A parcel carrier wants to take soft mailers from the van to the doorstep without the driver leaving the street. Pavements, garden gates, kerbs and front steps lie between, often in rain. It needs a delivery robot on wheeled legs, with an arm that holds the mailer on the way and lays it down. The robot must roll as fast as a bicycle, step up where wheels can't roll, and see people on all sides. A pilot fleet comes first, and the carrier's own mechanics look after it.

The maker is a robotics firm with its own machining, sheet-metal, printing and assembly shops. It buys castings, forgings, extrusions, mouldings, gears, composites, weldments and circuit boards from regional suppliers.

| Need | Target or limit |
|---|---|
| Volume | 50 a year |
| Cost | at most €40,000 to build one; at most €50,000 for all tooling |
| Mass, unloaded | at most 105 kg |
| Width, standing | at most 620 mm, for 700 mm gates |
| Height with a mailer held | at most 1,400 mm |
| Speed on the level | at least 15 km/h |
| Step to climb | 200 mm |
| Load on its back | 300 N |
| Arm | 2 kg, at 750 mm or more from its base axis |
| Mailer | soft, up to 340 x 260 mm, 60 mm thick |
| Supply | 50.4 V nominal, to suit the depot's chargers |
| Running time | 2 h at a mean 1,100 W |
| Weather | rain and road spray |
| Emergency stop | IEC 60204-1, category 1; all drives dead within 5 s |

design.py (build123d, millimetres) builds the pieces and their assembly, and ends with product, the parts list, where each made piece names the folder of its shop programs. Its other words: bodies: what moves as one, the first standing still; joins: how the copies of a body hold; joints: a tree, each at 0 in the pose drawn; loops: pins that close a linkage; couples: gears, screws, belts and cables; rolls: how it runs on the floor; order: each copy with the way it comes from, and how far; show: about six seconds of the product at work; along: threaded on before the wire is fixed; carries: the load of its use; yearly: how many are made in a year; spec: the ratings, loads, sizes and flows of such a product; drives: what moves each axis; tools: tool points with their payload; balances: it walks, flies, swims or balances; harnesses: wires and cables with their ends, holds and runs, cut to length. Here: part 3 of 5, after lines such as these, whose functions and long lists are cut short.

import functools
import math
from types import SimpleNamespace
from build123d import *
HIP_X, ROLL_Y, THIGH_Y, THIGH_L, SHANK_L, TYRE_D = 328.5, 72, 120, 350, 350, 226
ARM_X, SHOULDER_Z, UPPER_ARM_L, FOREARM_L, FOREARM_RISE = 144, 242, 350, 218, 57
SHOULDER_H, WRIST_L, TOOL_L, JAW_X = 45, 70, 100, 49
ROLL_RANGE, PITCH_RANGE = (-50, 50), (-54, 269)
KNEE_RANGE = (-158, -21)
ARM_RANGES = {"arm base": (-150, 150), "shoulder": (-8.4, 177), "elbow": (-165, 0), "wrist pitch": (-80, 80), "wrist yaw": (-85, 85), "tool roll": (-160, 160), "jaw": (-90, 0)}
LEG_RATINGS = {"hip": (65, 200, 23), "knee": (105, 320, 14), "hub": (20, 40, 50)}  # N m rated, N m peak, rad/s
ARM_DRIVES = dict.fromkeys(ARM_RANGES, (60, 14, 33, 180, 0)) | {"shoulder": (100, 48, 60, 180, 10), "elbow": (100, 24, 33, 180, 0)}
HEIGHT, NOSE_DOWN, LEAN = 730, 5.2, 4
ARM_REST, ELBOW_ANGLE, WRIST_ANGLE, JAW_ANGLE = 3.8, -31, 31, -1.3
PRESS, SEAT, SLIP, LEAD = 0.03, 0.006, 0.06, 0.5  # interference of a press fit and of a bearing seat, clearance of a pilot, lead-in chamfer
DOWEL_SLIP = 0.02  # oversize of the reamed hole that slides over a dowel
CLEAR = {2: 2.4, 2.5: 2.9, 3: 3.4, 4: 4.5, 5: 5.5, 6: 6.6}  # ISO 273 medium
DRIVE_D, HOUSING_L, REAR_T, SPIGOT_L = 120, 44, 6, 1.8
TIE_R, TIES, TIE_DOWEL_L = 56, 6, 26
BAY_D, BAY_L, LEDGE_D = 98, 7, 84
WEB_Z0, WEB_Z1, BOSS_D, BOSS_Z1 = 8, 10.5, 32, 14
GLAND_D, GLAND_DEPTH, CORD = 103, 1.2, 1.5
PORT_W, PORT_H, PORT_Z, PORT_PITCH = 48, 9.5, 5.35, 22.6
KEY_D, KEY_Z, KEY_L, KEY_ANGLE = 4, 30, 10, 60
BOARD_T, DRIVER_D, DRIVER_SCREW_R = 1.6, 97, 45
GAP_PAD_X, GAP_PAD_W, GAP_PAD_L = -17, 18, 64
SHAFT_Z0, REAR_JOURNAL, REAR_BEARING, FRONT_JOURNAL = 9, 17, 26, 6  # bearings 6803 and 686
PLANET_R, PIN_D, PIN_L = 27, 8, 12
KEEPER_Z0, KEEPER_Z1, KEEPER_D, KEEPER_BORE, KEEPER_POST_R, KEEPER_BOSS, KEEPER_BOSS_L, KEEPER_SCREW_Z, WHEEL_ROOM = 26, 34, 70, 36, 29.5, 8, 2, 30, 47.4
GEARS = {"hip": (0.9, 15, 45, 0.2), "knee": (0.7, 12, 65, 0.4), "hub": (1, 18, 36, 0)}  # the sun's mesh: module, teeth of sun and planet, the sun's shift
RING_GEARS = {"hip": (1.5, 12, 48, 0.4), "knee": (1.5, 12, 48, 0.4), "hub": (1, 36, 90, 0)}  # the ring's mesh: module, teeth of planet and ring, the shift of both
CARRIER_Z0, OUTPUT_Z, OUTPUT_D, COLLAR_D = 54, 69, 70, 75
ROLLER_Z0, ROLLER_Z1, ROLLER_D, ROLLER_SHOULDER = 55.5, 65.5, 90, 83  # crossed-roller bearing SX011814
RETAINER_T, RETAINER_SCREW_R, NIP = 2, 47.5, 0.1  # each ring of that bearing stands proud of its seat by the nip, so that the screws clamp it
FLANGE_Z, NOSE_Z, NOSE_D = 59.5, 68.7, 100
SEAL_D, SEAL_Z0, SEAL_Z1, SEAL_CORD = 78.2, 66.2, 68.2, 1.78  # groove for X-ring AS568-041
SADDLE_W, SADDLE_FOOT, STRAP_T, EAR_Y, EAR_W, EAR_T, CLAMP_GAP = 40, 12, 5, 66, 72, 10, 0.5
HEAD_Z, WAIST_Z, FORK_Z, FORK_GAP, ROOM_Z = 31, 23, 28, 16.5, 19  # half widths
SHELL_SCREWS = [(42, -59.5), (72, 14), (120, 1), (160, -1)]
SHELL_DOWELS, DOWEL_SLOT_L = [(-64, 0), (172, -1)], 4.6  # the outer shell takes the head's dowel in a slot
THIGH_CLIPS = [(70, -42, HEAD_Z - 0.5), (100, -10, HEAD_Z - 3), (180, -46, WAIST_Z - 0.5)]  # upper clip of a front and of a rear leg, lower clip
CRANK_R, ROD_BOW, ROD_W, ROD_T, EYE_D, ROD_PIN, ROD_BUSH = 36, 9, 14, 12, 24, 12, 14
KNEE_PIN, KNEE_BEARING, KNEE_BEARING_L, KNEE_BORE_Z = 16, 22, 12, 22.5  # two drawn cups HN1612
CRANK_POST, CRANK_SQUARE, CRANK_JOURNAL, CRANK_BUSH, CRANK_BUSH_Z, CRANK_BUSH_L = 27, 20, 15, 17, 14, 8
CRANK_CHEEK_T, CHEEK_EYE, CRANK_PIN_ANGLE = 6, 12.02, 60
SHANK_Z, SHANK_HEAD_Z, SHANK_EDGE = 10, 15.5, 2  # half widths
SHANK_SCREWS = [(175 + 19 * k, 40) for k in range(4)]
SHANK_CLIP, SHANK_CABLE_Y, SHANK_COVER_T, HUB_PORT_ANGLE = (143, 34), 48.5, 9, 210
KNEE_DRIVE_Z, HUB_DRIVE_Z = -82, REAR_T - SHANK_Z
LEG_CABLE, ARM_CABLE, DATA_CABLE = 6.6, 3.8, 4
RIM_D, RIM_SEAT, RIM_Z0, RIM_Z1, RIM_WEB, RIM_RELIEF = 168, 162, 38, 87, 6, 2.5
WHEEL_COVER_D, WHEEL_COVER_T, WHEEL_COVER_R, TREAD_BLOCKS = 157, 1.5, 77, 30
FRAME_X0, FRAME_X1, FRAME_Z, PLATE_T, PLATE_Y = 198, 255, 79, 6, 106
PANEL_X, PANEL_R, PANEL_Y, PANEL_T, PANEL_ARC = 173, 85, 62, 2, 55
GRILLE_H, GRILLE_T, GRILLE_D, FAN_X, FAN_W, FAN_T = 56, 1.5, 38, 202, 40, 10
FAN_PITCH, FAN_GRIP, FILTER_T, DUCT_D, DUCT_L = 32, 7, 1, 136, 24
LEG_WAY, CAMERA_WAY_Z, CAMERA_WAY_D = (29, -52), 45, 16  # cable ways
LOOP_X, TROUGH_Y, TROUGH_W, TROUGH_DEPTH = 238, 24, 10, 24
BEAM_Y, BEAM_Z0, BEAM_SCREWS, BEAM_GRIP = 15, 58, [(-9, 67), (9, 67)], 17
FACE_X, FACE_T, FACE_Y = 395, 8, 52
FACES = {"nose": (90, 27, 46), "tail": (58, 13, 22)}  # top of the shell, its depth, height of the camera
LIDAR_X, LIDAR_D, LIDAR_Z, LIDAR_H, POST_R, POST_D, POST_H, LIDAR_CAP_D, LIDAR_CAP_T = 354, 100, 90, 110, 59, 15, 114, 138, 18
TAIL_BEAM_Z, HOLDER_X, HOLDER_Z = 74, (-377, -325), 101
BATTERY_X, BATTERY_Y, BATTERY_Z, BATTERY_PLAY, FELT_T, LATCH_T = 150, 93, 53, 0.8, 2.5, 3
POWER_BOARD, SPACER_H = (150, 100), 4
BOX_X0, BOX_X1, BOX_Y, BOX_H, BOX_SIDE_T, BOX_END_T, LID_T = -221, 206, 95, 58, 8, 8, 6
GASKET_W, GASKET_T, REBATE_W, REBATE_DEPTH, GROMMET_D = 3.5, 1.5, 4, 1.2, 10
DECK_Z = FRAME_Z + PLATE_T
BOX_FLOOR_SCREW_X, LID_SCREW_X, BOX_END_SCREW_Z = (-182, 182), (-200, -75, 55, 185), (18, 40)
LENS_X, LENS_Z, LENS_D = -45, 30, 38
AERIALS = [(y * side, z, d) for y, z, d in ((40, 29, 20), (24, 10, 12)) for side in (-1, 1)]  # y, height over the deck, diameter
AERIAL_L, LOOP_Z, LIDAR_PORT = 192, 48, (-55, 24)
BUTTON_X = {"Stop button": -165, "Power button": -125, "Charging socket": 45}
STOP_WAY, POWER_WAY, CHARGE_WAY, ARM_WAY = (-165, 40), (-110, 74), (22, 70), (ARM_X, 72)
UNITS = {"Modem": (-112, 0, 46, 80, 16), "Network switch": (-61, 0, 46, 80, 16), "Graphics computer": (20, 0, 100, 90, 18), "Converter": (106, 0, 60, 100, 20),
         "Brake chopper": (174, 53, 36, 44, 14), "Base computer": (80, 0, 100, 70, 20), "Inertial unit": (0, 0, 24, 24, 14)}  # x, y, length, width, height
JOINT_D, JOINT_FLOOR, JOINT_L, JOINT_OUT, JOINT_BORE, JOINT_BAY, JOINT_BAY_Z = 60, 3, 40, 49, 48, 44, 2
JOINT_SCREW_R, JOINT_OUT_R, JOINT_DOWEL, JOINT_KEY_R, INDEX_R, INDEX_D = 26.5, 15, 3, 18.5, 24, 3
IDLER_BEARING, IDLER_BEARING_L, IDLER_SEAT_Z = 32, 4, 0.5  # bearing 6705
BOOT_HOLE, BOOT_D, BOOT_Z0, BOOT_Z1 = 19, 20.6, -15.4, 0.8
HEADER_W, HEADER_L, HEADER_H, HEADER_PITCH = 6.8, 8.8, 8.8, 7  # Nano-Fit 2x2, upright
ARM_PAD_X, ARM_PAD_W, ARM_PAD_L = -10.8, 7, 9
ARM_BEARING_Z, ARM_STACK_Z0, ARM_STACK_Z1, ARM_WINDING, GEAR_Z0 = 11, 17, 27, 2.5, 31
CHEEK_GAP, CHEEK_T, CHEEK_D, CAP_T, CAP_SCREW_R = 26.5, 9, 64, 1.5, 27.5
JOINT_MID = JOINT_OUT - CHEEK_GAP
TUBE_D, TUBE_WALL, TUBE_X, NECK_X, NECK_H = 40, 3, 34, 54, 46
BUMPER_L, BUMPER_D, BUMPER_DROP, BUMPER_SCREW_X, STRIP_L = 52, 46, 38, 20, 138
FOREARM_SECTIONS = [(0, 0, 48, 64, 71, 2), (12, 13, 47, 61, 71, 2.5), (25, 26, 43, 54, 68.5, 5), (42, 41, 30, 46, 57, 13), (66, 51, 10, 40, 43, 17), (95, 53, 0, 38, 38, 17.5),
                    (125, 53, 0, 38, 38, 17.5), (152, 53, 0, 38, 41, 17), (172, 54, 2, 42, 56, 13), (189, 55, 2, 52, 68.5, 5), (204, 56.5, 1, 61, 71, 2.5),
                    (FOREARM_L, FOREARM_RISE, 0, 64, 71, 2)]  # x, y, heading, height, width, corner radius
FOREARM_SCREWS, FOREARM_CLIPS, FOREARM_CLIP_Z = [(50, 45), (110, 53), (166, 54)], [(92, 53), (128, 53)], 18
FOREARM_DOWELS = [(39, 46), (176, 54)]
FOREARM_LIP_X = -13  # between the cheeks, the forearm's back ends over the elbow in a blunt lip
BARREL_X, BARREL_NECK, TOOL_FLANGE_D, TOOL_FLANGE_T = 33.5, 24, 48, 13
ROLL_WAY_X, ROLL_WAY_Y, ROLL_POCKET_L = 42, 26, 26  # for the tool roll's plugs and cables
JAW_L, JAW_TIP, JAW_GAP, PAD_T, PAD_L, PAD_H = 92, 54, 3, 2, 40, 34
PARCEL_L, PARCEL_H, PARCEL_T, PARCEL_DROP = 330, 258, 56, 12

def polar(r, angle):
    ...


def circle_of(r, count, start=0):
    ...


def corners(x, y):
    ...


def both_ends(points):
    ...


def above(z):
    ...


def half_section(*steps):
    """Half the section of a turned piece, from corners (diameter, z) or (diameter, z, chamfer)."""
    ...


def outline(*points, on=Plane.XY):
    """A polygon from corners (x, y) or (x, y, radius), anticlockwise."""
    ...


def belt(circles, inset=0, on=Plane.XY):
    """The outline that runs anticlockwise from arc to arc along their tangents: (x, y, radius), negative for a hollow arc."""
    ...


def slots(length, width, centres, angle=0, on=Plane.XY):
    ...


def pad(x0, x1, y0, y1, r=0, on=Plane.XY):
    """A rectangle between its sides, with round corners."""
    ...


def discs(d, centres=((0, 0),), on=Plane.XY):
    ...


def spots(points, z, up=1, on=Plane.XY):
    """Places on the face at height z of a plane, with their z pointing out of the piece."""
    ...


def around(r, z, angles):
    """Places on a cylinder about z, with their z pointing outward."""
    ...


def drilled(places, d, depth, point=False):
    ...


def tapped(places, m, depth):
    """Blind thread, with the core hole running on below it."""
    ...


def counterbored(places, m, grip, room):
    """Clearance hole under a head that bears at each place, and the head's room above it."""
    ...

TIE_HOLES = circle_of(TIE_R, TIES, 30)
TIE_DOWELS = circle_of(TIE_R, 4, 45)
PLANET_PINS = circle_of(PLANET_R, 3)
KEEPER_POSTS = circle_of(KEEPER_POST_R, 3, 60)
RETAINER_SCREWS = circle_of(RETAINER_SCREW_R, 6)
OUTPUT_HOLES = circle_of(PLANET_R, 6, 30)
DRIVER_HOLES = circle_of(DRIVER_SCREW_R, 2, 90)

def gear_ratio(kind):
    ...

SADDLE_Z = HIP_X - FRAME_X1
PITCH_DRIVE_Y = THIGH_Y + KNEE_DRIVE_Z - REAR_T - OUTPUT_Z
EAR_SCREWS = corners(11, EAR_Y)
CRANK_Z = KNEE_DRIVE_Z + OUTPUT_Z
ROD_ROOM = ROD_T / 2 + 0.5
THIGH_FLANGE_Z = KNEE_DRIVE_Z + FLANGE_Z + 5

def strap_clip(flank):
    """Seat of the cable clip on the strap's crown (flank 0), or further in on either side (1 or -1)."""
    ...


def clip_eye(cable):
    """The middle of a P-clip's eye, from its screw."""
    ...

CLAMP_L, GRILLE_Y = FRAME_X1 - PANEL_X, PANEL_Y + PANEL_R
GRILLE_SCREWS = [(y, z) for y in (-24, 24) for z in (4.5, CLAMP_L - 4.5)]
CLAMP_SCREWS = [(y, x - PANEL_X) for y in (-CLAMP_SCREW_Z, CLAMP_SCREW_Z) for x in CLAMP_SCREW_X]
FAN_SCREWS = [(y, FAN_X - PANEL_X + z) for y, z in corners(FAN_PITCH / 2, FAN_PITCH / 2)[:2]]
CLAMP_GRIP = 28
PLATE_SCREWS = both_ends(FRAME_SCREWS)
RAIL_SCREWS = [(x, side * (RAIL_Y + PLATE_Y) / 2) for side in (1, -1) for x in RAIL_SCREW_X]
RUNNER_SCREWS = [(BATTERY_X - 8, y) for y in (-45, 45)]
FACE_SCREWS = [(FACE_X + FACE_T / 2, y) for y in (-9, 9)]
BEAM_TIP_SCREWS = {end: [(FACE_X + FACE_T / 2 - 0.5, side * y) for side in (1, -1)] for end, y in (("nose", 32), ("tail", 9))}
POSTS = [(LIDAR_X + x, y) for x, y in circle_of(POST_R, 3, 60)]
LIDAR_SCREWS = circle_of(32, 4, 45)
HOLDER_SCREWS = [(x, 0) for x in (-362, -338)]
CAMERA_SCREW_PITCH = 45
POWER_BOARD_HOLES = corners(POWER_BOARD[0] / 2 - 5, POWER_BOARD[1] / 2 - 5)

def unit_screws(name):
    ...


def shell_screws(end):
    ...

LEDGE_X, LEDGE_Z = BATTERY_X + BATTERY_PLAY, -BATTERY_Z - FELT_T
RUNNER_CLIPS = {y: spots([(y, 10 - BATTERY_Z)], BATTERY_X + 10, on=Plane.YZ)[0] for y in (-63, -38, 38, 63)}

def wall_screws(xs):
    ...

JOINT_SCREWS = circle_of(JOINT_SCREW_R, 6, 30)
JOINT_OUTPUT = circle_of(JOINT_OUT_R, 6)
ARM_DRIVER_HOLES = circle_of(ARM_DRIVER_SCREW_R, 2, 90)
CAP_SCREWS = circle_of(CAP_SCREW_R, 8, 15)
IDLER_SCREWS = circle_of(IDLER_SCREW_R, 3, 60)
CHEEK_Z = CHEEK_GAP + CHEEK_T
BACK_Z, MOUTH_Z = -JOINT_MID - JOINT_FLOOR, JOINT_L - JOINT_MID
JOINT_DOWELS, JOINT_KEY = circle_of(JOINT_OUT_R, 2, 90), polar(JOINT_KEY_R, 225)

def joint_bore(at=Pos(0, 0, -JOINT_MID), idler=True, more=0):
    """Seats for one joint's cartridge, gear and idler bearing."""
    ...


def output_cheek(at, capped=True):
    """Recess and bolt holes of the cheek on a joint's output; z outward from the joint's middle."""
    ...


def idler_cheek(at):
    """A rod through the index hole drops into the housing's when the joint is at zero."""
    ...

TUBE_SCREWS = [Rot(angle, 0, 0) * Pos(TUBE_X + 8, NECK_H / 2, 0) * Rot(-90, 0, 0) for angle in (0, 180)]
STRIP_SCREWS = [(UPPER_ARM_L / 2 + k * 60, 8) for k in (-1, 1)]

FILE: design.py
BUMPERS = {end: Pos(UPPER_ARM_L / 2 + end * (UPPER_ARM_L / 2 - NECK_X - BUMPER_L / 2), 0) * Rot(180, 0, 0) for end in (-1, 1)}
BUMPER_SCREWS = {end: spots([(end * BUMPER_SCREW_X, 0)], -TUBE_D / 2 - 2, -1)[0] for end in BUMPERS}


def make_arm_tube():
    with BuildPart() as tube:
        with BuildSketch(Plane.YZ.offset(TUBE_X)):
            Circle(TUBE_D / 2)
            Circle(TUBE_D / 2 - TUBE_WALL, mode=Mode.SUBTRACT)
        extrude(amount=UPPER_ARM_L - 2 * TUBE_X)
        drilled(tube_threads(), 3, 8)
    return tube.part


def tube_threads():
    ends = [end * spot for end in (Pos(), Pos(UPPER_ARM_L, 0, 0) * Rot(0, 0, 180)) for spot in TUBE_SCREWS]
    ends += [BUMPERS[end] * BUMPER_SCREWS[end] for end in BUMPERS]
    return ends + [Rot(angle, 0, 0) * Pos(x, 0, TUBE_D / 2 + 3) for angle in (0, 180) for x, _ in STRIP_SCREWS]


def cable_way(on=Plane.XY):
    return slots(11, ARM_CABLE + 1.6, [(8.5, 18)], 90, on)


def make_arm_bumper(end):
    """Sleeve with a pad, at the shoulder (end -1) or the elbow; the elbow's lies on the arm rest when the arm is folded."""
    half = BUMPER_L / 2
    with BuildPart() as bumper:
        extrude(discs(BUMPER_D, on=Plane.YZ), half, both=True)
        chamfer(bumper.edges().filter_by(GeomType.CIRCLE), 1.5)
        loft([pad(-x, x, -z, z, r, Plane.XZ.offset(drop)) for drop, x, z, r in ((10, half - 2, 18, 6), (24, half - 2, 14, 6), (BUMPER_DROP, 14, 9, 5))])
        extrude(discs(TUBE_D + 0.3, on=Plane.YZ), half, both=True, mode=Mode.SUBTRACT)
        extrude(cable_way(Plane.YZ), half, both=True, mode=Mode.SUBTRACT)
        counterbored([BUMPER_SCREWS[end]], 3, 3, 2)
    return bumper.part


def make_cable_strip():
    """Cover along the tube's side, with a way for the cable."""
    with BuildPart() as strip:
        with BuildSketch(Plane.YZ):
            add(outline((-17, 6), (17, 6), (15, TUBE_D / 2 + 5, 6), (-15, TUBE_D / 2 + 5, 6)))
            Circle(TUBE_D / 2, mode=Mode.SUBTRACT)
            add(cable_way(), mode=Mode.SUBTRACT)
        extrude(amount=STRIP_L / 2, both=True)
        counterbored(spots([(x - UPPER_ARM_L / 2, 0) for x, _ in STRIP_SCREWS], TUBE_D / 2 + 3), 3, 4, 3)
    return strip.part


@functools.cache
def forearm_body():
    """The forearm's outside, from the elbow's axis to the wrist's, with a fork at each end."""
    ends = [Rot(0, 0, FOREARM_SECTIONS[0][2] + 90), Pos(FOREARM_L, FOREARM_RISE) * Rot(0, 0, -90)]
    with BuildPart() as body:
        loft([pad(-h / 2, h / 2, -w / 2, w / 2, r, Plane((x, y, 0), polar(1, heading + 90), polar(1, heading))) for x, y, heading, h, w, r in FOREARM_SECTIONS])
        barrel = revolve(outline((0, -CHEEK_Z), (CHEEK_D / 2, -CHEEK_Z, 2), (CHEEK_D / 2, CHEEK_Z, 2), (0, CHEEK_Z), on=Plane.XZ), Axis.Z, 180, mode=Mode.PRIVATE)
        add([barrel.moved(end) for end in ends])
        extrude(belt([(0, 0, 33), (-30, -40, 40), (70, -10, 36)]), CHEEK_GAP, both=True, mode=Mode.SUBTRACT)
        extrude(pad(-CHEEK_D, FOREARM_LIP_X, 0, CHEEK_D), CHEEK_GAP, both=True, mode=Mode.SUBTRACT)
        extrude(pad(FOREARM_L - 33, 300, 0, 120), CHEEK_GAP, both=True, mode=Mode.SUBTRACT)
    return body.part


def make_forearm_half(side):
    """The right half is bolted to both outputs; the left one rides on the idler pins."""
    joints = [Pos(), Pos(FOREARM_L, FOREARM_RISE)]
    with BuildPart() as half:
        add(forearm_body())
        extrude(pad(-50, 300, -50, 120), CHEEK_Z + 1, mode=Mode.INTERSECT)
        extrude(slots(44, 26, [(82, 52.5), (138, 53)]), 11, mode=Mode.SUBTRACT)
        drilled(spots(FOREARM_DOWELS, 0, -1), KEY_D + DOWEL_SLIP * (side == "left"), KEY_L / 2 + 1, point=True)
        if side == "right":
            for joint in joints:
                output_cheek(joint)
            tapped(spots(FOREARM_SCREWS, 0, -1), 4, 10)
        else:
            for joint in joints:
                idler_cheek(joint)
            counterbored(spots(FOREARM_SCREWS, 12), 4, 12, CHEEK_Z)
            extrude(slots(40, 12, FOREARM_CLIPS, 90, above(FOREARM_CLIP_Z)), 10, mode=Mode.SUBTRACT)
            drilled(spots(FOREARM_CLIPS, FOREARM_CLIP_Z), 3, 10)
            mirror(about=Plane.XY, mode=Mode.REPLACE)
    return half.part


YAW_AXIS = Pos(WRIST_L, 0, 0) * Rot(-90, 0, 0)


def make_wrist_link():
    """The wrist pitch housing, with the fork of the yaw joint; x forward, y up."""
    throat = WRIST_L - JOINT_D / 2 - 2
    with BuildPart() as link:
        with BuildSketch(Plane.XZ):
            add(outline((0, BACK_Z), (WRIST_L - 20, BACK_Z), (WRIST_L - 20, -BACK_Z), (throat, MOUTH_Z, 12), (0, MOUTH_Z)))
            add(discs(CHEEK_D + 1, [(WRIST_L, 0)]))
            add(pad(-JOINT_D, 0, BACK_Z, MOUTH_Z))
            offset(amount=8)
            offset(amount=-8)
        extrude(amount=CHEEK_Z, both=True)
        extrude(belt([(0, 0, JOINT_D / 2), (throat + 2, 10 - CHEEK_Z, 10), (120, 0, CHEEK_Z), (throat + 2, CHEEK_Z - 10, 10)]), CHEEK_Z, both=True, mode=Mode.INTERSECT)
        extrude(pad(throat - 1, 160, -CHEEK_GAP, CHEEK_GAP, 5), CHEEK_Z, both=True, mode=Mode.SUBTRACT)
        joint_bore()
        output_cheek(YAW_AXIS)
        idler_cheek(YAW_AXIS * Rot(180, 0, 0))
    return link.part


def barrel_neck(end):
    """Plan of a joint housing with a neck toward +x (end 1) or -x."""
    with BuildSketch() as plan:
        Circle(JOINT_D / 2)
        with Locations((end * BARREL_X / 2, 0)):
            Rectangle(BARREL_X, 2 * BARREL_NECK)
        fillet([v for v in plan.vertices() if 5 < end * v.X < JOINT_D / 2 - 1], 8)
    return plan.sketch


ROLL_JOINT = Plane((TOOL_L - JOINT_OUT, 0, 0), (0, 1, 0), (1, 0, 0)).location
ROLL_WAYS = spots([(ROLL_WAY_X, -7.5), (ROLL_WAY_X, 7.5)], -ROLL_WAY_Y, -1, Plane.XZ)


def make_yaw_link():
    """Housings of the yaw and tool roll joints in one; x forward, z up."""
    with BuildPart() as link:
        extrude(Pos(0, 0, BACK_Z) * barrel_neck(1), MOUTH_Z - BACK_Z)
        extrude(discs(JOINT_D, on=Plane.YZ.offset(BARREL_X)), TOOL_L - JOINT_OUT + JOINT_L - BARREL_X)
        joint_bore()
        joint_bore(ROLL_JOINT, idler=False)
        drilled([ROLL_JOINT * Pos(4, 0, JOINT_BAY_Z)], 32, ROLL_POCKET_L)
        extrude(pad(BARREL_X, ROLL_WAY_X + 8, ROLL_WAY_Y, JOINT_D), JOINT_D, both=True, mode=Mode.SUBTRACT)
        drilled(ROLL_WAYS, GROMMET_D, 14)
        drilled([ROLL_JOINT * spot for spot in around(JOINT_D / 2, JOINT_L - 7, range(15, 360, 30))], 2.5, 2, point=True)
    return link.part


TOOL_SCREW_ANGLES, TOOL_SCREW_X = [45 * k + 22.5 for k in range(8)], 8.5


def make_tool_flange():
    with BuildPart() as flange:
        revolve(half_section((0, 0), (TOOL_FLANGE_D - SLIP, 0, LEAD), (TOOL_FLANGE_D - SLIP, TOOL_FLANGE_T, LEAD), (38, TOOL_FLANGE_T), (38, 4), (0, 4)), Axis.Z)
        drilled(spots(JOINT_OUTPUT, 4), CLEAR[4], 4)
        drilled(spots(JOINT_DOWELS, 4), JOINT_DOWEL + DOWEL_SLIP, 4)
        drilled(around(TOOL_FLANGE_D / 2, TOOL_SCREW_X, TOOL_SCREW_ANGLES), 3, 6)
    return flange.part


TOOL_FACE = Plane((-JAW_X, 0, 0), (0, 1, 0), (1, 0, 0)).location


def make_gripper_body():
    """The jaw drive's housing, with the fixed jaw and the socket for the tool flange; x forward, z up."""
    with BuildPart() as body:
        with BuildSketch(above(BACK_Z)) as plan:
            add(barrel_neck(-1))
            add(outline((0, JAW_GAP), (JAW_L, JAW_GAP), (JAW_L, JAW_GAP + 5, 2), (0, JAW_GAP + 16)))
            fillet([v for v in plan.vertices() if 15 < v.X < JOINT_D / 2 and v.Y > 1], 6)
        extrude(amount=MOUTH_Z - BACK_Z)
        extrude(discs(JOINT_D, on=Plane.YZ.offset(1 - JAW_X)), JAW_X - BARREL_X - 1)
        joint_bore()
        drilled([TOOL_FACE * Rot(180, 0, 0)], TOOL_FLANGE_D, TOOL_FLANGE_T)
        drilled([TOOL_FACE * spot for spot in around(JOINT_D / 2, TOOL_SCREW_X, TOOL_SCREW_ANGLES)], CLEAR[3], 7)
    return body.part


def make_jaw():
    """The swinging jaw, forked round its drive."""
    with BuildPart() as jaw:
        with BuildSketch():
            add(belt([(0, 0, CHEEK_D / 2 - 0.5), (JAW_L - 3, -JAW_GAP - 3, 3), (43, 12 - JAW_GAP, -12)]))
        extrude(amount=CHEEK_Z, both=True)
        extrude(outline((-40, -CHEEK_Z), (45, -CHEEK_Z), (JAW_L + 1, -JAW_TIP / 2), (JAW_L + 1, JAW_TIP / 2), (45, CHEEK_Z), (-40, CHEEK_Z), on=Plane.XZ), 40, both=True, mode=Mode.INTERSECT)
        extrude(outline((-40, -CHEEK_GAP), (39, -CHEEK_GAP, 6), (44, 0, 8), (39, CHEEK_GAP, 6), (-40, CHEEK_GAP), on=Plane.XZ), 40, both=True, mode=Mode.SUBTRACT)
        output_cheek(Pos())
        idler_cheek(Rot(180, 0, 0))
    return jaw.part


def make_jaw_pad():
    with BuildPart() as rubber:
        extrude(pad(-PAD_L / 2, PAD_L / 2, -PAD_H / 2, PAD_H / 2, 3), PAD_T)
    return rubber.part


def make_parcel():
    """A soft mailer, pinched flat along one edge; x from that edge."""
    flat, half = JAW_GAP - PAD_T + 0.2, PARCEL_H / 2
    cushion = [(62, 0.6), (95, 0.55 * PARCEL_T / 2), (150, 0.92 * PARCEL_T / 2), (205, PARCEL_T / 2), (260, 0.88 * PARCEL_T / 2), (305, 0.5 * PARCEL_T / 2), (PARCEL_L - 5, 0.6)]
    with BuildPart() as parcel:
        for x, thick in cushion:
            with BuildSketch(Plane.YZ.offset(x)):
                Ellipse(thick, half - 4)
        loft()
        extrude(pad(0, PARCEL_L, -half, half, 4, Plane.XZ), flat, both=True)
    return parcel.part


# ---------------------------------------------------------------- Assembly: places, bodies, joins and steps

PLACES, BODIES, JOINS, JOINTS, COUPLES, LOOPS, DRIVES, ORDER, HARNESSES = {}, {"trunk": []}, [], [], [], [], [], [], []
SCREWS = {}
SCREW_NAMES = {"ISO4762": "Cap screw", "ISO7380": "Button screw", "ISO10642": "Countersunk screw"}
CAP, BUTTON, SUNK = SCREW_NAMES
UP, DOWN = (0, 0, 1), (0, 0, -1)


def axes(origin=(0, 0, 0), z=UP, x=(1, 0, 0)):
    return Plane(origin, x, z).location


def point(frame, *p):
    return [round(v, 4) for v in (frame * Pos(*p)).position]


def way(frame, *v):
    return [round(c, 6) for c in (frame * Pos(*v)).position - frame.position]


def copy(piece, place, body):
    """Records one more copy of a piece, and gives its name."""
    PLACES.setdefault(piece, []).append(place)
    name = f"{piece}-{len(PLACES[piece])}"
    BODIES.setdefault(body, []).append(name)
    return name


def put(steps, names, frame, side=UP, travel=80):
    steps.append({"put": names, "from": way(frame, *side), "travel": travel})


def fit(steps, piece, place, body, side=UP, travel=80, **joined):
    """A copy, the step that brings it in from one side of its own frame, and its joins."""
    name = copy(piece, place, body)
    put(steps, [name], place, side, travel)
    JOINS.extend([name, other, how] for how, other in joined.items())
    return name


def fit_group(steps, name, inner, frame, side=UP, travel=100):
    steps.append({"group": name, "steps": inner})
    put(steps, ["@" + name], frame, side, travel)


def screw_in(steps, standard, m, length, frame, places, body, colour="", travel=0):
    """Cap and countersunk screws are class 10.9 with zinc flake, button screws A2-70; all have a locking patch."""
    piece = f"{SCREW_NAMES[standard]} M{m}x{length} {colour}".strip()
    SCREWS[piece] = standard, m, length, "blackened steel" if colour else "stainless steel" if standard == BUTTON else "zinc steel"
    names = [copy(piece, frame * place, body) for place in places]
    put(steps, names, frame * places[0], UP, travel or length + 15)
    return names


def fit_printed(steps, piece, place, body, m, holes, side=UP, travel=80):
    """A printed piece, after its heat-set inserts have gone into the holes."""
    aside = []
    name = fit(aside, piece, place, body)
    for hole in holes:
        fit(aside, f"Insert M{m}", place * hole, body, travel=20, press=name)
    fit_group(steps, f"{name} with inserts", aside, place, side, travel)


def fit_bearing(steps, size, place, outer_body, inner_body, side=UP):
    rings = [copy(f"{size} outer ring", place, outer_body), copy(f"{size} inner ring", place, inner_body)]
    put(steps, rings, place, side)
    return rings


def hinge(name, on, moves, frame, axis=UP, span=None):
    JOINTS.append({"name": name, "type": "hinge", "on": on, "moves": moves, "at": point(frame, 0, 0, 0), "axis": way(frame, *axis)} | ({"range": [round(a, 1) for a in span]} if span else {}))

def leg_drive(joint, kind, case, turned, fixed, moving, sense, crank=None):
    """A drive without its rear cover and tie screws. case, turned: frames of housing and carrier; sense: 1 if the joint turns about their +z;
    crank: the carrier's own hinge, where a rod leads on to the joint."""
    spin, title, axis = f"{joint} rotor", kind.capitalize(), (0, 0, sense)
    (_, sun_teeth, planet_teeth, _), (_, pinion_teeth, ring_teeth, _) = GEARS[kind], RING_GEARS[kind]
    steps, port_steps, rotor_steps, gear_steps, keeper_steps = [], [], [], [], []
    x, y, _ = way(case.inverse() * turned, 1, 0, 0)
    angle, planet_ratio = math.degrees(math.atan2(y, x)), -ring_teeth / pinion_teeth
    shaft = case * Rot(0, 0, angle * gear_ratio(kind) + (0 if planet_teeth % 2 else 180 / sun_teeth))
    housing = fit(steps, "Drive housing", case, fixed)
    rear = fit_bearing(steps, "Bearing 6803", case * Pos(0, 0, SHAFT_Z0), fixed, spin)
    stator = fit(steps, "Leg stator", case, fixed, glue=housing)
    fit(steps, "Leg gap pad", case * Pos(GAP_PAD_X, 0, BAY_L), fixed, DOWN, glue=housing)
    board = fit(steps, "Leg driver", case * Pos(0, 0, BAY_L) * Rot(180, 0, 0), fixed, solder=stator)
    screw_in(steps, CAP, 2.5, 5, case, spots(DRIVER_HOLES, BAY_L - BOARD_T, -1), fixed)
    bezel = fit(port_steps, "Socket bezel", case, fixed, glue=housing)
    sockets = {k: fit(port_steps, "Drive socket", case * Pos(0, k * PORT_PITCH / 2), fixed, (1, 0, 0), 30, solder=board, glue=bezel) for k in (1, -1)}
    fit_group(steps, f"{joint} sockets", port_steps, case, DOWN)

    hub = fit(rotor_steps, "Rotor hub", shaft, spin)
    sun = fit(rotor_steps, f"{title} sun", shaft, spin, press=hub)
    rotor = fit(rotor_steps, "Leg rotor", turned, spin, glue=hub)
    fit(rotor_steps, "Encoder magnet", turned * Pos(0, 0, SHAFT_Z0), spin, DOWN, glue=hub)
    fit_group(steps, spin, rotor_steps, case)
    dowels = [copy("Dowel 4x26", case * Pos(x, y, FLANGE_Z - TIE_DOWEL_L + (KEY_L / 2 if kind == "knee" else 0)), fixed) for x, y in TIE_DOWELS]  # the knee's reach into the thigh
    put(steps, dowels, case)

    cover = fit(gear_steps, "Front cover", case, fixed)
    fit(gear_steps, "Output seal", case * Pos(0, 0, SEAL_Z0), fixed)
    roller = fit_bearing(gear_steps, "Crossed roller", case * Pos(0, 0, ROLLER_Z0), fixed, moving, DOWN)
    fit(gear_steps, "Bearing retainer", case * Pos(0, 0, ROLLER_Z0 - RETAINER_T), fixed, DOWN)
    screw_in(gear_steps, SUNK, 3, 6, case, spots(RETAINER_SCREWS, ROLLER_Z0 - RETAINER_T, -1), fixed)
    carrier = fit(gear_steps, "Carrier", turned, moving, DOWN, press=roller[1])
    front = fit_bearing(gear_steps, "Bearing 686", turned * Pos(0, 0, CARRIER_Z0 + 1), moving, spin, DOWN)
    pins = [copy("Output pin", turned * Pos(x, y, OUTPUT_Z - PIN_L / 2), moving) for x, y in PLANET_PINS]
    put(gear_steps, pins, case)
    keeper = fit(keeper_steps, "Planet keeper", turned, moving)
    for x, y in PLANET_PINS:
        fit(gear_steps, "Planet bearing", turned * Pos(x, y, CARRIER_Z0), moving, DOWN, press=carrier)
        fit(keeper_steps, "Planet bearing", turned * Pos(x, y, KEEPER_Z0), moving, press=keeper)
    ring = fit(gear_steps, "Hub ring gear" if kind == "hub" else "Ring gear", case, fixed, DOWN, glue=cover)
    for k in range(3):
        seat, planet, planet_steps = turned * Rot(0, 0, 120 * k) * Pos(PLANET_R, 0, 0) * Rot(0, 0, angle * planet_ratio), f"{joint} planet {k + 1}", []
        if kind == "hub":
            pinion = wheel = fit(gear_steps, "Hub planet", seat, planet, DOWN)
        else:
            pinion = fit(planet_steps, "Planet pinion", seat, planet)
            wheel = fit(planet_steps, f"{title} planet wheel", seat, planet, DOWN, press=pinion)
            fit_group(gear_steps, planet, planet_steps, case, DOWN)
        hinge(planet, moving, planet, seat * Pos(0, 0, HOUSING_L), axis)
        COUPLES.append({"follows": planet, "drive": crank or joint, "ratio": planet_ratio, "between": [pinion, ring], "planet": True})
    fit_group(gear_steps, f"{joint} keeper", keeper_steps, case, DOWN)
    screw_in(gear_steps, CAP, 4, 35, turned, spots(KEEPER_POSTS, KEEPER_SCREW_Z, -1), moving)
    fit_group(steps, f"{joint} gearing", gear_steps, case)
    fit(steps, "Cover O-ring", case * Pos(0, 0, GLAND_DEPTH / 2), fixed, DOWN)

    JOINS.extend([a, b, "press"] for a, b in [(rear[1], hub), (front[1], sun), (roller[0], cover), *[(pin, carrier) for pin in pins], *[(dowel, housing) for dowel in dowels]])
    JOINS.extend([a, b, "glue"] for a, b in [(rear[0], housing), (front[0], carrier)])
    hinge(spin, fixed, spin, case * Pos(0, 0, BOSS_Z1), axis)
    COUPLES.append({"follows": spin, "drive": crank or joint, "ratio": gear_ratio(kind), "between": [sun, wheel], "planet": True})
    rated, peak, speed = LEG_RATINGS[kind]
    DRIVES.append({"joint": joint, "by": [stator, rotor], "rated": rated, "peak": peak, "speed": round(math.degrees(speed)), "brake": False})
    return steps, housing, sockets


def closed_drive(joint, case, turned, fixed, moving, sense):
    steps, housing, sockets = leg_drive(joint, "hip", case, turned, fixed, moving, sense)
    fit(steps, "Rear cover", case, fixed, DOWN)
    screw_in(steps, CAP, 4, 65, case, spots(TIE_HOLES, FLANGE_Z), fixed)
    return steps, housing, sockets


def clip_on(steps, place, body, cable=LEG_CABLE, screw=6):
    """A P-clip under its screw, and the hold that it gives."""
    clip = fit(steps, "Leg cable clip" if cable == LEG_CABLE else "Arm cable clip", place, body, travel=20)
    screw_in(steps, BUTTON, 3, screw, place, spots([(0, 0)], 1.5), body)
    return {"by": clip, "at": point(place, *clip_eye(cable)), "along": way(place, 1, 0, 0)}


def grommet_in(steps, place, wall, piece="Grommet", body="trunk"):
    return {"by": fit(steps, piece, place, body, travel=20, press=wall), "at": point(place, 0, 0, -2), "along": way(place, *UP)}


def unit_on(steps, name, place):
    x, y, *_ = UNITS[name]
    unit = fit(steps, name, place * Pos(x, y), "trunk")
    screw_in(steps, CAP, 3, 6, place, spots(unit_screws(name), 2), "trunk")
    return unit


TRUNK = Pos(0, 0, HEIGHT) * Rot(0, NOSE_DOWN, 0) * Rot(-LEAN, 0, 0)
ENDS = {1: TRUNK, -1: TRUNK * Rot(0, 0, 180)}
DECK = TRUNK * Pos(0, 0, DECK_Z)
LIDAR = TRUNK * Pos(LIDAR_X, 0, LIDAR_Z)
OUTWARD = axes(z=(1, 0, 0), x=(0, 1, 0))


def build_bulkhead(end, frame):
    """A bulkhead with its beam."""
    steps, beam = [], []
    fit(steps, "Bulkhead", frame, "trunk")
    fit(beam, f"{end.capitalize()} beam", frame, "trunk")
    if end == "nose":
        put(beam, [copy("Lidar base", LIDAR, "trunk"), copy("Lidar window", LIDAR, "trunk")], TRUNK)
        screw_in(beam, CAP, 4, 12, LIDAR, spots(LIDAR_SCREWS, FRAME_Z + 5 - LIDAR_Z, -1), "trunk")
        put(beam, [copy("Lidar post", TRUNK * Pos(x, y, LIDAR_Z), "trunk") for x, y in POSTS], TRUNK, travel=130)
        screw_in(beam, CAP, 5, 16, TRUNK, spots(POSTS, FRAME_Z + 5, -1), "trunk")
    else:
        fit(beam, "Aerial holder", TRUNK, "trunk")
        screw_in(beam, CAP, 4, 12, TRUNK, spots(HOLDER_SCREWS, TAIL_BEAM_Z + 4), "trunk")
    fit_group(steps, f"{end} beam", beam, frame, (1, 0, 0))
    screw_in(steps, CAP, 6, 30, frame, spots(BEAM_SCREWS, FRAME_X1 - BEAM_GRIP, -1, Plane.YZ), "trunk", travel=80)
    fit_group(ORDER, f"{end} bulkhead", steps, TRUNK)


def build_frame():
    """Floor, bulkheads and power board; then the deck with its computers and the enclosure's walls."""
    fit(ORDER, "Floor", TRUNK * Pos(0, 0, -DECK_Z), "trunk")
    build_bulkhead("nose", ENDS[1])
    build_bulkhead("tail", ENDS[-1])
    screw_in(ORDER, BUTTON, 5, 16, TRUNK, spots(PLATE_SCREWS, -DECK_Z, -1), "trunk")
    put(ORDER, [copy("Board spacer", TRUNK * Pos(x, y, -FRAME_Z), "trunk") for x, y in POWER_BOARD_HOLES], TRUNK)
    fit(ORDER, "Power board", TRUNK * Pos(0, 0, SPACER_H - FRAME_Z), "trunk")
    screw_in(ORDER, CAP, 3, 10, TRUNK, spots(POWER_BOARD_HOLES, SPACER_H + BOARD_T - FRAME_Z), "trunk")

    deck = []
    plate = fit(deck, "Deck", TRUNK * Pos(0, 0, FRAME_Z), "trunk")
    for at, piece in ((STOP_WAY, "Grommet"), (POWER_WAY, "Small grommet"), (CHARGE_WAY, "Grommet")):
        grommet_in(deck, DECK * Pos(*at), plate, piece)
    through_deck = {f"{loop} deck": grommet_in(deck, DECK * Pos(LOOP_X, y), plate, piece) for loop, y, piece in (("supply", -TROUGH_Y, "Grommet"), ("network", TROUGH_Y, "Small grommet"))}
    for steps, flip in ((ORDER, 180), (deck, 0)):
        for end in ENDS.values():
            fit(steps, "Rail", end * Rot(flip, 0, 0), "trunk", DOWN)
            runner = fit(steps, "Battery runner", end * Rot(180 - flip, 0, 0), "trunk")
            fit(steps, "Runner felt", end * Rot(180 - flip, 0, 0) * Pos(BATTERY_X - 8, 0, LEDGE_Z), "trunk", travel=20, glue=runner)
        screw_in(steps, BUTTON, 4, 12, TRUNK * Rot(flip, 0, 0), spots(RAIL_SCREWS + both_ends(RUNNER_SCREWS), DECK_Z), "trunk")
    clips = {(end, lead): clip_on(deck, frame * Rot(180, 0, 0) * RUNNER_CLIPS[y] * Rot(0, 0, turn), "trunk", cable) | {"along": way(TRUNK, *UP)} for end, frame in ENDS.items()
             for lead, y, turn, cable in ((end, -38, 90, LEG_CABLE), (-end, 38, -90, LEG_CABLE), ("computer", 63, 90, ARM_CABLE))}
    for name, end in (("Base computer", 1), ("Base computer", -1), ("Inertial unit", 1)):
        unit_on(deck, name, ENDS[end] * Pos(0, 0, FRAME_Z) * Rot(180, 0, 0))
    for side, y in (("right", BOX_SIDE_T - BOX_Y), ("left", BOX_Y)):
        wall, steps = DECK * axes((0, y, 0), z=(0, -1, 0)), []
        fit(steps, f"{side.capitalize()} enclosure wall", wall, "trunk")
        camera = wall * (Pos(LENS_X, LENS_Z) if side == "right" else Pos(LENS_X, LENS_Z, BOX_SIDE_T) * Rot(180, 0, 0))
        fit(steps, "Side camera", camera, "trunk", DOWN)
        screw_in(steps, CAP, 3, 8, camera, spots(corners(48, 12), -2, -1), "trunk")
        for name in BUTTON_X if side == "left" else ():
            button = wall * Pos(BUTTON_X[name], LENS_Z) * Rot(180, 0, 0)
            fit(steps, name, button, "trunk")
            fit(steps, "Button nut", button * Pos(0, 0, -BOX_SIDE_T - 4), "trunk", DOWN)
        fit_group(deck, f"{side} wall", steps, TRUNK)
    screw_in(deck, BUTTON, 4, 16, TRUNK, spots(wall_screws(BOX_FLOOR_SCREW_X), FRAME_Z, -1), "trunk")
    for name, end, x in (("Front", 1, BOX_X1), ("Rear", -1, -BOX_X0)):
        wall = ENDS[end] * Pos(x - BOX_END_T, 0, DECK_Z) * OUTWARD
        fit(deck, f"{name} enclosure wall", wall, "trunk")
        screw_in(deck, BUTTON, 3, 16, wall, spots([(y, z) for z, y in wall_screws(BOX_END_SCREW_Z)], BOX_END_T), "trunk")
    for name in ("Modem", "Network switch", "Graphics computer", "Brake chopper", "Converter"):
        unit_on(deck, name, DECK)
    fit_group(ORDER, "deck", deck, TRUNK, travel=200)
    screw_in(ORDER, BUTTON, 5, 16, TRUNK, spots(PLATE_SCREWS, DECK_Z), "trunk")
    front = DECK * Pos(BOX_X1, 0, 0) * OUTWARD
    return {**through_deck, **clips, "supply": grommet_in(ORDER, front * Pos(-TROUGH_Y, LOOP_Z), "Front enclosure wall-1"),
            "network": grommet_in(ORDER, front * Pos(TROUGH_Y, LOOP_Z), "Front enclosure wall-1", "Small grommet"),
            "lidar": {"by": fit(ORDER, "Cable gland", front * Pos(*LIDAR_PORT), "trunk", travel=20), "at": point(front, *LIDAR_PORT, 11), "along": way(front, *UP)}}


def build_face(end, frame):
    """Nose or tail: back plate, camera and shell, under its beam."""
    steps, plate, title = [], frame * Pos(FACE_X, 0, 0) * OUTWARD, end.capitalize()
    fit(steps, f"{title} plate", plate, "trunk")
    fit(steps, f"{title} camera", plate * Pos(0, FACES[end][2], FACE_T), "trunk")
    screw_in(steps, BUTTON, 3, 12, plate, spots([(side * CAMERA_SCREW_PITCH / 2, FACES[end][2]) for side in (1, -1)], 0, -1), "trunk")
    fit_printed(steps, f"{title} shell", plate * Pos(0, 0, FACE_T), "trunk", 3, spots(shell_screws(end), 0, -1))
    screw_in(steps, SUNK, 3, 16, plate, spots(shell_screws(end), 0, -1), "trunk")
    fit_group(ORDER, end, steps, frame, (1, 0, 0))
    screw_in(ORDER, CAP, 3, 12, frame, spots(BEAM_TIP_SCREWS[end], LIDAR_Z - 4 if end == "nose" else BEAM_Z0 + 5), "trunk")
    screw_in(ORDER, BUTTON, 4, 16, frame, spots(FACE_SCREWS, -DECK_Z, -1), "trunk")
    grommet_in(ORDER, frame * Pos(FRAME_X1, 0, CAMERA_WAY_Z) * OUTWARD, f"Bulkhead-{1 + (end == 'tail')}", "Camera grommet")
    if end == "nose":
        fit(ORDER, "Lidar cap", LIDAR * Pos(0, 0, POST_H), "trunk")
        screw_in(ORDER, CAP, 5, 20, TRUNK, spots(POSTS, LIDAR_Z + POST_H + 10), "trunk")
    for y, z, d in AERIALS * (end == "tail"):
        fit(ORDER, "Mobile aerial" if d > 15 else "Wi-Fi aerial", DECK * axes((BOX_X0, y, z), (-1, 0, 0), (0, 1, 0)), "trunk", travel=200)


def stance(end, side, wheel_x):
    """The hip's frame, and the pitch and knee angles that set the wheel on the floor."""
    hip = TRUNK * Pos(end * HIP_X, side * ROLL_Y, 0) * Rot(LEAN, 0, 0)
    x, _, z = point(hip, 0, side * THIGH_Y, 0)
    reach, drop = wheel_x - x, z - TYRE_D / 2
    bend = math.degrees(math.acos(math.hypot(reach, drop) / (THIGH_L + SHANK_L)))
    return hip, bend - math.degrees(math.atan2(reach, drop)) - NOSE_DOWN, -2 * bend


def build_leg(name, end, side, wheel_x):
    hip, pitch, knee = stance(end, side, wheel_x)
    hip_body, thigh_body, crank_body, rod_body, shank_body, wheel_body = (f"{name} {link}" for link in ("hip", "thigh", "crank", "rod", "shank", "wheel"))
    hand, title, (across, rise) = -side, "Left" if side > 0 else "Right", polar(1, KEY_ANGLE)
    sided = lambda points: [(x, hand * y) for x, y in points]
    roll_case = TRUNK * axes((end * (FRAME_X1 - OUTPUT_Z), side * ROLL_Y, 0), (end, 0, 0), (0, -side * across, rise))
    adapter = hip * axes((-end * SADDLE_Z, 0, 0), (end, 0, 0), (0, side, 0))
    pitch_case = hip * axes((0, side * PITCH_DRIVE_Y, 0), (0, side, 0), (-end * across, 0, -rise))
    thigh = hip * Pos(0, side * THIGH_Y, 0) * Rot(0, pitch, 0) * axes(z=(0, side, 0), x=DOWN)
    knee_case = thigh * Pos(0, 0, KNEE_DRIVE_Z) * Rot(0, 0, 90 + 90 * end)
    shank = thigh * Pos(THIGH_L, 0) * Rot(0, 0, -hand * knee)
    lever = thigh * Rot(0, 0, 180 - hand * knee)
    crank = lever * Pos(0, 0, CRANK_Z) * Rot(0, 0, -CRANK_PIN_ANGLE)
    rod = thigh * Pos(*polar(CRANK_R, 180 - hand * knee))
    hub = shank * Pos(SHANK_L, 0, HUB_DRIVE_Z) * Rot(0, 0, hand * HUB_PORT_ANGLE)
    across_leg = (0, 0, side)
    hinge(f"{name} roll", "trunk", hip_body, hip, (1, 0, 0), [a - LEAN for a in ROLL_RANGE])
    hinge(f"{name} pitch", hip_body, thigh_body, thigh, across_leg, [a - pitch for a in PITCH_RANGE])
    hinge(f"{name} knee", thigh_body, shank_body, shank, across_leg, [a - knee for a in KNEE_RANGE])
    hinge(crank_body, thigh_body, crank_body, thigh, across_leg)
    hinge(rod_body, crank_body, rod_body, rod, across_leg)
    hinge(wheel_body, shank_body, wheel_body, hub * Pos(0, 0, (RIM_Z0 + RIM_Z1) / 2), across_leg)
    LOOPS.append({"between": [rod_body, shank_body], "at": point(rod, THIGH_L, 0, 0), "axis": way(rod, *across_leg)})

    # Roll drive, in the bulkhead under its clamp
    bulkhead = f"Bulkhead-{1 if end > 0 else 2}"
    way_out = grommet_in(ORDER, TRUNK * axes((end * FRAME_X1, side * LEG_WAY[0], LEG_WAY[1]), (end, 0, 0), UP), bulkhead)
    fit(ORDER, "Dowel 4x10", TRUNK * axes((end * (FRAME_X1 - OUTPUT_Z + KEY_Z), side * (ROLL_Y - DRIVE_D / 2 - KEY_L / 2), 0), (0, side, 0)), "trunk", press=bulkhead)
    steps, housing, roll_sockets = closed_drive(f"{name} roll", roll_case, adapter * Pos(0, 0, -OUTPUT_Z), "trunk", hip_body, end)
    fit_group(ORDER, f"{name} roll drive", steps, TRUNK, (0, side, 0), 130)
    clamp = TRUNK * axes((end * PANEL_X, side * ROLL_Y, 0), (end, 0, 0), (0, side, 0))
    grille = clamp * Plane.YZ.offset(GRILLE_Y - ROLL_Y).location
    fit(ORDER, "Roll clamp", clamp, "trunk", (1, 0, 0), clamp=housing)
    screw_in(ORDER, CAP, 6, 40, clamp, spots(CLAMP_SCREWS, CLAMP_GRIP, on=Plane.YZ), "trunk")
    fan = fit(ORDER, "Fan", grille * Pos(0, FAN_X - PANEL_X, -FAN_T - FILTER_T), "trunk")
    screw_in(ORDER, BUTTON, 3, 12, grille, spots(FAN_SCREWS, FAN_GRIP - FAN_T - FILTER_T), "trunk")
    fit(ORDER, "Fan filter", grille * Pos(0, FAN_X - PANEL_X, -FILTER_T), "trunk")
    fit(ORDER, "Fan grille", grille, "trunk")
    screw_in(ORDER, BUTTON, 3, 8, grille, spots(GRILLE_SCREWS, GRILLE_T), "trunk")

    # The leg is built aside, on its pitch drive
    leg, housing, pitch_sockets = closed_drive(f"{name} pitch", pitch_case, knee_case * Pos(0, 0, -REAR_T - OUTPUT_Z), hip_body, thigh_body, side)

    # Knee drive and inner thigh shell
    fit(leg, "Knee drive mount", knee_case, thigh_body)
    screw_in(leg, SUNK, 6, 16, knee_case, spots(OUTPUT_HOLES, 0), thigh_body)
    steps, knee_housing, knee_sockets = leg_drive(f"{name} knee", "knee", knee_case, crank * Pos(0, 0, -OUTPUT_Z), thigh_body, crank_body, side, crank_body)
    for x, y in TIE_DOWELS:
        fit(steps, "Dowel 4x10", knee_case * Pos(x, y, -KEY_L / 2), thigh_body, DOWN, press=knee_housing)
    fit_group(leg, f"{name} knee drive", steps, thigh)
    inner = fit(leg, f"{title} inner thigh shell", thigh, thigh_body)
    screw_in(leg, CAP, 4, 70, thigh, spots(TIE_HOLES, THIGH_FLANGE_Z), thigh_body)
    crank_disc = fit(leg, "Crank", crank, crank_body)
    screw_in(leg, SUNK, 6, 16, crank, spots(OUTPUT_HOLES, -CRANK_Z - ROD_ROOM), crank_body)
    fit(leg, "Crank pin", lever * Pos(CRANK_R, 0, CRANK_Z + 1), crank_body, press=crank_disc)

    # Shank with its rod, and the outer shell
    rod_steps, steps = [], []
    link = fit(rod_steps, "Knee rod", rod * Rot(90 - 90 * hand, 0, 0), rod_body)
    for x in (0, THIGH_L):
        fit(rod_steps, "Rod bush", rod * Pos(x, 0, -ROD_T / 2), rod_body, press=link)
    limb = fit(steps, f"{title} shank", shank, shank_body)
    for flip in (0, 180):
        fit(steps, "Knee bearing", shank * Rot(flip, 0, 0) * Pos(0, 0, SHANK_HEAD_Z - 0.2 - KNEE_BEARING_L), shank_body, press=limb)
    fit_group(steps, rod_body, rod_steps, shank, (-1, 0, 0))
    fit(steps, "Lever pin", shank * Pos(-CRANK_R, 0, -15), shank_body, press=limb)
    fit(leg, "Knee pin", thigh * Pos(THIGH_L, 0), thigh_body, DOWN)
    fit(leg, "Thrust washer", thigh * Pos(THIGH_L, 0, -FORK_GAP), thigh_body)
    fit_group(leg, shank_body, steps, thigh)
    fit(leg, "Thrust washer", thigh * Pos(THIGH_L, 0, FORK_GAP) * Rot(180, 0, 0), thigh_body, DOWN)
    fit(leg, "Crank cheek", lever * Pos(0, 0, ROD_ROOM), crank_body, press=crank_disc)
    for x, y in sided(SHELL_DOWELS):
        fit(leg, "Dowel 4x10", thigh * Pos(x, y, -KEY_L / 2), thigh_body, press=inner)
    steps = []
    outer = fit(steps, f"{title} outer thigh shell", thigh, thigh_body)
    fit(steps, "Crank bush", thigh * Pos(0, 0, CRANK_BUSH_Z), thigh_body, DOWN, press=outer)
    fit_group(leg, f"{name} outer shell", steps, thigh)
    screw_in(leg, CAP, 4, 20, thigh, spots(sided(SHELL_SCREWS), -12, -1), thigh_body)
    screw_in(leg, BUTTON, 6, 10, thigh, spots([(THIGH_L, 0)], KNEE_BORE_Z + 2), thigh_body)
    fit(leg, "Knee stop", thigh * Rot(90 - 90 * hand, 0, 0), thigh_body, (0, 1, 0), 20, glue=inner)

    # Hub drive and wheel
    steps, _, hub_sockets = leg_drive(wheel_body, "hub", hub, hub, shank_body, wheel_body, side)
    fit_group(leg, f"{name} hub drive", steps, hub)
    screw_in(leg, CAP, 4, 65, hub, spots(TIE_HOLES, FLANGE_Z), shank_body)
    fit(leg, "Socket cap", hub * axes((DRIVE_D / 2, -side * PORT_PITCH / 2, PORT_Z), (1, 0, 0), (0, 1, 0)), shank_body, travel=20, press=hub_sockets[-side])
    steps = []
    rim = fit(steps, "Rim", hub, wheel_body)
    tyre = fit(steps, "Tyre", hub, wheel_body, DOWN, glue=rim)
    fit_group(leg, wheel_body, steps, hub)
    screw_in(leg, SUNK, 6, 16, hub, spots(OUTPUT_HOLES, OUTPUT_Z + RIM_WEB), wheel_body)
    fit(leg, "Wheel cover", hub * Pos(0, 0, RIM_Z1 - WHEEL_COVER_T), wheel_body)
    screw_in(leg, BUTTON, 3, 8, hub, spots(circle_of(WHEEL_COVER_R, 6), RIM_Z1), wheel_body, "black")

    # What holds the cables
    seats = THIGH_CLIPS[end < 0], THIGH_CLIPS[2]
    thigh_clips = [clip_on(leg, spot * Rot(0, 0, 90 - 90 * hand), thigh_body) for x, y, z in seats for spot in spots([(x, hand * y)], -z, -1, Plane(thigh))]
    shank_clip = clip_on(leg, spots(sided([SHANK_CLIP]), -SHANK_Z, -1, Plane(shank))[0] * Rot(0, 0, 90 + 90 * hand - 14 * hand), shank_body)
    fit_printed(leg, f"{title} shank cable cover", shank * Pos(0, 0, -SHANK_Z), shank_body, 4, spots(sided(SHANK_SCREWS), -SHANK_COVER_T, -1), DOWN, 30)
    screw_in(leg, CAP, 4, 25, shank, spots(sided(SHANK_SCREWS), SHANK_Z - 4), shank_body)

    # Hip adapter, with the leg strapped into it
    saddle = fit(ORDER, "Hip adapter", adapter, hip_body, travel=170)
    screw_in(ORDER, CAP, 6, 16, adapter, spots(OUTPUT_HOLES, 6), hip_body)
    fit(ORDER, "Dowel 4x10", adapter * Pos(PITCH_DRIVE_Y + KEY_Z, 0, SADDLE_Z - DRIVE_D / 2 - KEY_L / 2), hip_body, press=saddle)
    fit_group(ORDER, f"{name} leg", leg, adapter, travel=170)
    strap = adapter * Pos(0, 0, SADDLE_Z)
    fit(ORDER, "Hip strap", strap, hip_body, clamp=housing)
    screw_in(ORDER, CAP, 5, 20, strap, spots(EAR_SCREWS, EAR_T), hip_body)
    hip_clips = {key: clip_on(ORDER, strap * strap_clip(flank) * Rot(0, 0, -90), hip_body, screw=5)
                 for key, flank in (("inner", end * side), ("outer", 0 if end > 0 else side))}
    return SimpleNamespace(**locals())


def arm_joint(steps, joint, at, turned, housing, fixed, moving, sense, idler=True):
    """Board, motor and strain wave gear of one joint, in its housing. at, turned: frames of the housing's floor and of the output."""
    spin, motor, rotor_steps = f"{joint} rotor", [], []
    ratio, rated, peak, speed, more = ARM_DRIVES[joint]
    size, longer = "Shoulder" if more else "Arm", Pos(0, 0, more)
    plate = fit(motor, "Shoulder bearing plate" if more else "Bearing plate", at, fixed)
    fit(motor, "Dowel 3x12", at * Pos(*JOINT_KEY, JOINT_BAY_Z - 3), fixed, DOWN, press=plate)
    bearing = fit_bearing(motor, "Bearing 688", at * Pos(0, 0, ARM_BEARING_Z), fixed, spin)
    stator = fit(motor, f"{size} stator", at, fixed, glue=plate)
    fit(motor, "Arm gap pad", at * Pos(ARM_PAD_X, 0, BAY_L), fixed, DOWN, glue=plate)
    board = fit(motor, "Arm driver", at * Pos(0, 0, BAY_L) * Rot(180, 0, 0), fixed, solder=stator)
    screw_in(motor, CAP, 2, 6, at, spots(ARM_DRIVER_HOLES, BAY_L - BOARD_T, -1), fixed)
    sockets = {k: fit(motor, "Axial socket", at * Pos(0, k * HEADER_PITCH / 2, BAY_L - BOARD_T) * Rot(180, 0, 0), fixed, solder=board) for k in (1, -1)}
    shaft = fit(rotor_steps, f"{size} motor shaft", at, spin, press=bearing[1])
    rotor = fit(rotor_steps, f"{size} rotor", at * Pos(0, 0, ARM_STACK_Z0), spin, glue=shaft)
    wave = fit(rotor_steps, f"Wave generator {ratio}", at * longer * Pos(0, 0, GEAR_Z0 + 1), spin, press=shaft)
    fit(rotor_steps, "Encoder magnet", at * Pos(0, 0, SHAFT_Z0), spin, DOWN, glue=shaft)
    fit_group(motor, spin, rotor_steps, at)
    fit_group(steps, f"{joint} motor", motor, at)
    spline, output = copy(f"Circular spline {ratio}", at * longer, fixed), copy(f"Flexspline {ratio}", turned * longer, moving)
    put(steps, [spline, output], at)
    screw_in(steps, CAP, 2.5, 10, at * longer, spots(JOINT_SCREWS, JOINT_L + 5), fixed)
    JOINS.append([bearing[0], plate, "glue"])
    if idler:
        JOINS.append([fit_bearing(steps, "Bearing 6705", at * Pos(0, 0, IDLER_SEAT_Z - IDLER_BEARING_L), fixed, moving, DOWN)[0], housing, "press"])
    drawn = {"shoulder": -ARM_REST, "elbow": ELBOW_ANGLE, "wrist pitch": WRIST_ANGLE, "jaw": JAW_ANGLE}.get(joint, 0)
    hinge(joint, fixed, moving, at * Pos(0, 0, JOINT_MID + more / 2), (0, 0, sense), [a - drawn for a in ARM_RANGES[joint]])
    hinge(spin, fixed, spin, at * Pos(0, 0, BOSS_Z1), (0, 0, sense))
    COUPLES.append({"follows": spin, "drive": joint, "ratio": -ratio, "between": [wave, output], "unit": True})
    DRIVES.append({"joint": joint, "by": [stator, rotor], "rated": rated, "peak": peak, "speed": speed, "brake": False})
    return SimpleNamespace(sockets=sockets, at=at, housing=housing, output=output, body=fixed, idler=idler)


def boot_on(joint):
    """A joint's boot, and the hold that each of its holes gives."""
    boot = fit(ORDER, "Cable boot", joint.at, joint.body, DOWN, 25, snap=joint.housing)
    return {k: {"by": boot, "at": point(joint.at, 0, k * HEADER_PITCH / 2, BOOT_Z0 + 1), "along": way(joint.at, *DOWN), "after": boot} for k in (1, -1)}


def dowel_output(steps, joint, face, body):
    """The two dowels that centre a link on a gear's output face and take its torque."""
    for x, y in JOINT_DOWELS:
        fit(steps, "Dowel 3x8", face * Pos(x, y, -4), body, travel=25, press=joint.output)


def bolt_cheek(steps, joint, middle, body, capped=True):
    dowel_output(steps, joint, middle * Pos(0, 0, CHEEK_GAP), body)
    screw_in(steps, CAP, 4, 10, middle, spots(JOINT_OUTPUT, CHEEK_GAP + 4), body)
    if capped:
        fit(steps, "Joint cap", middle * Pos(0, 0, CHEEK_Z), body)
        screw_in(steps, BUTTON, 2.5, 6, middle, spots(CAP_SCREWS, CHEEK_Z + CAP_T), body)


def pin_cheek(steps, middle, body):
    fit(steps, "Idler pin", middle * Rot(180, 0, 0), body, travel=30)
    screw_in(steps, BUTTON, 2.5, 6, middle * Rot(180, 0, 0), spots(IDLER_SCREWS, CHEEK_Z + CAP_T), body)
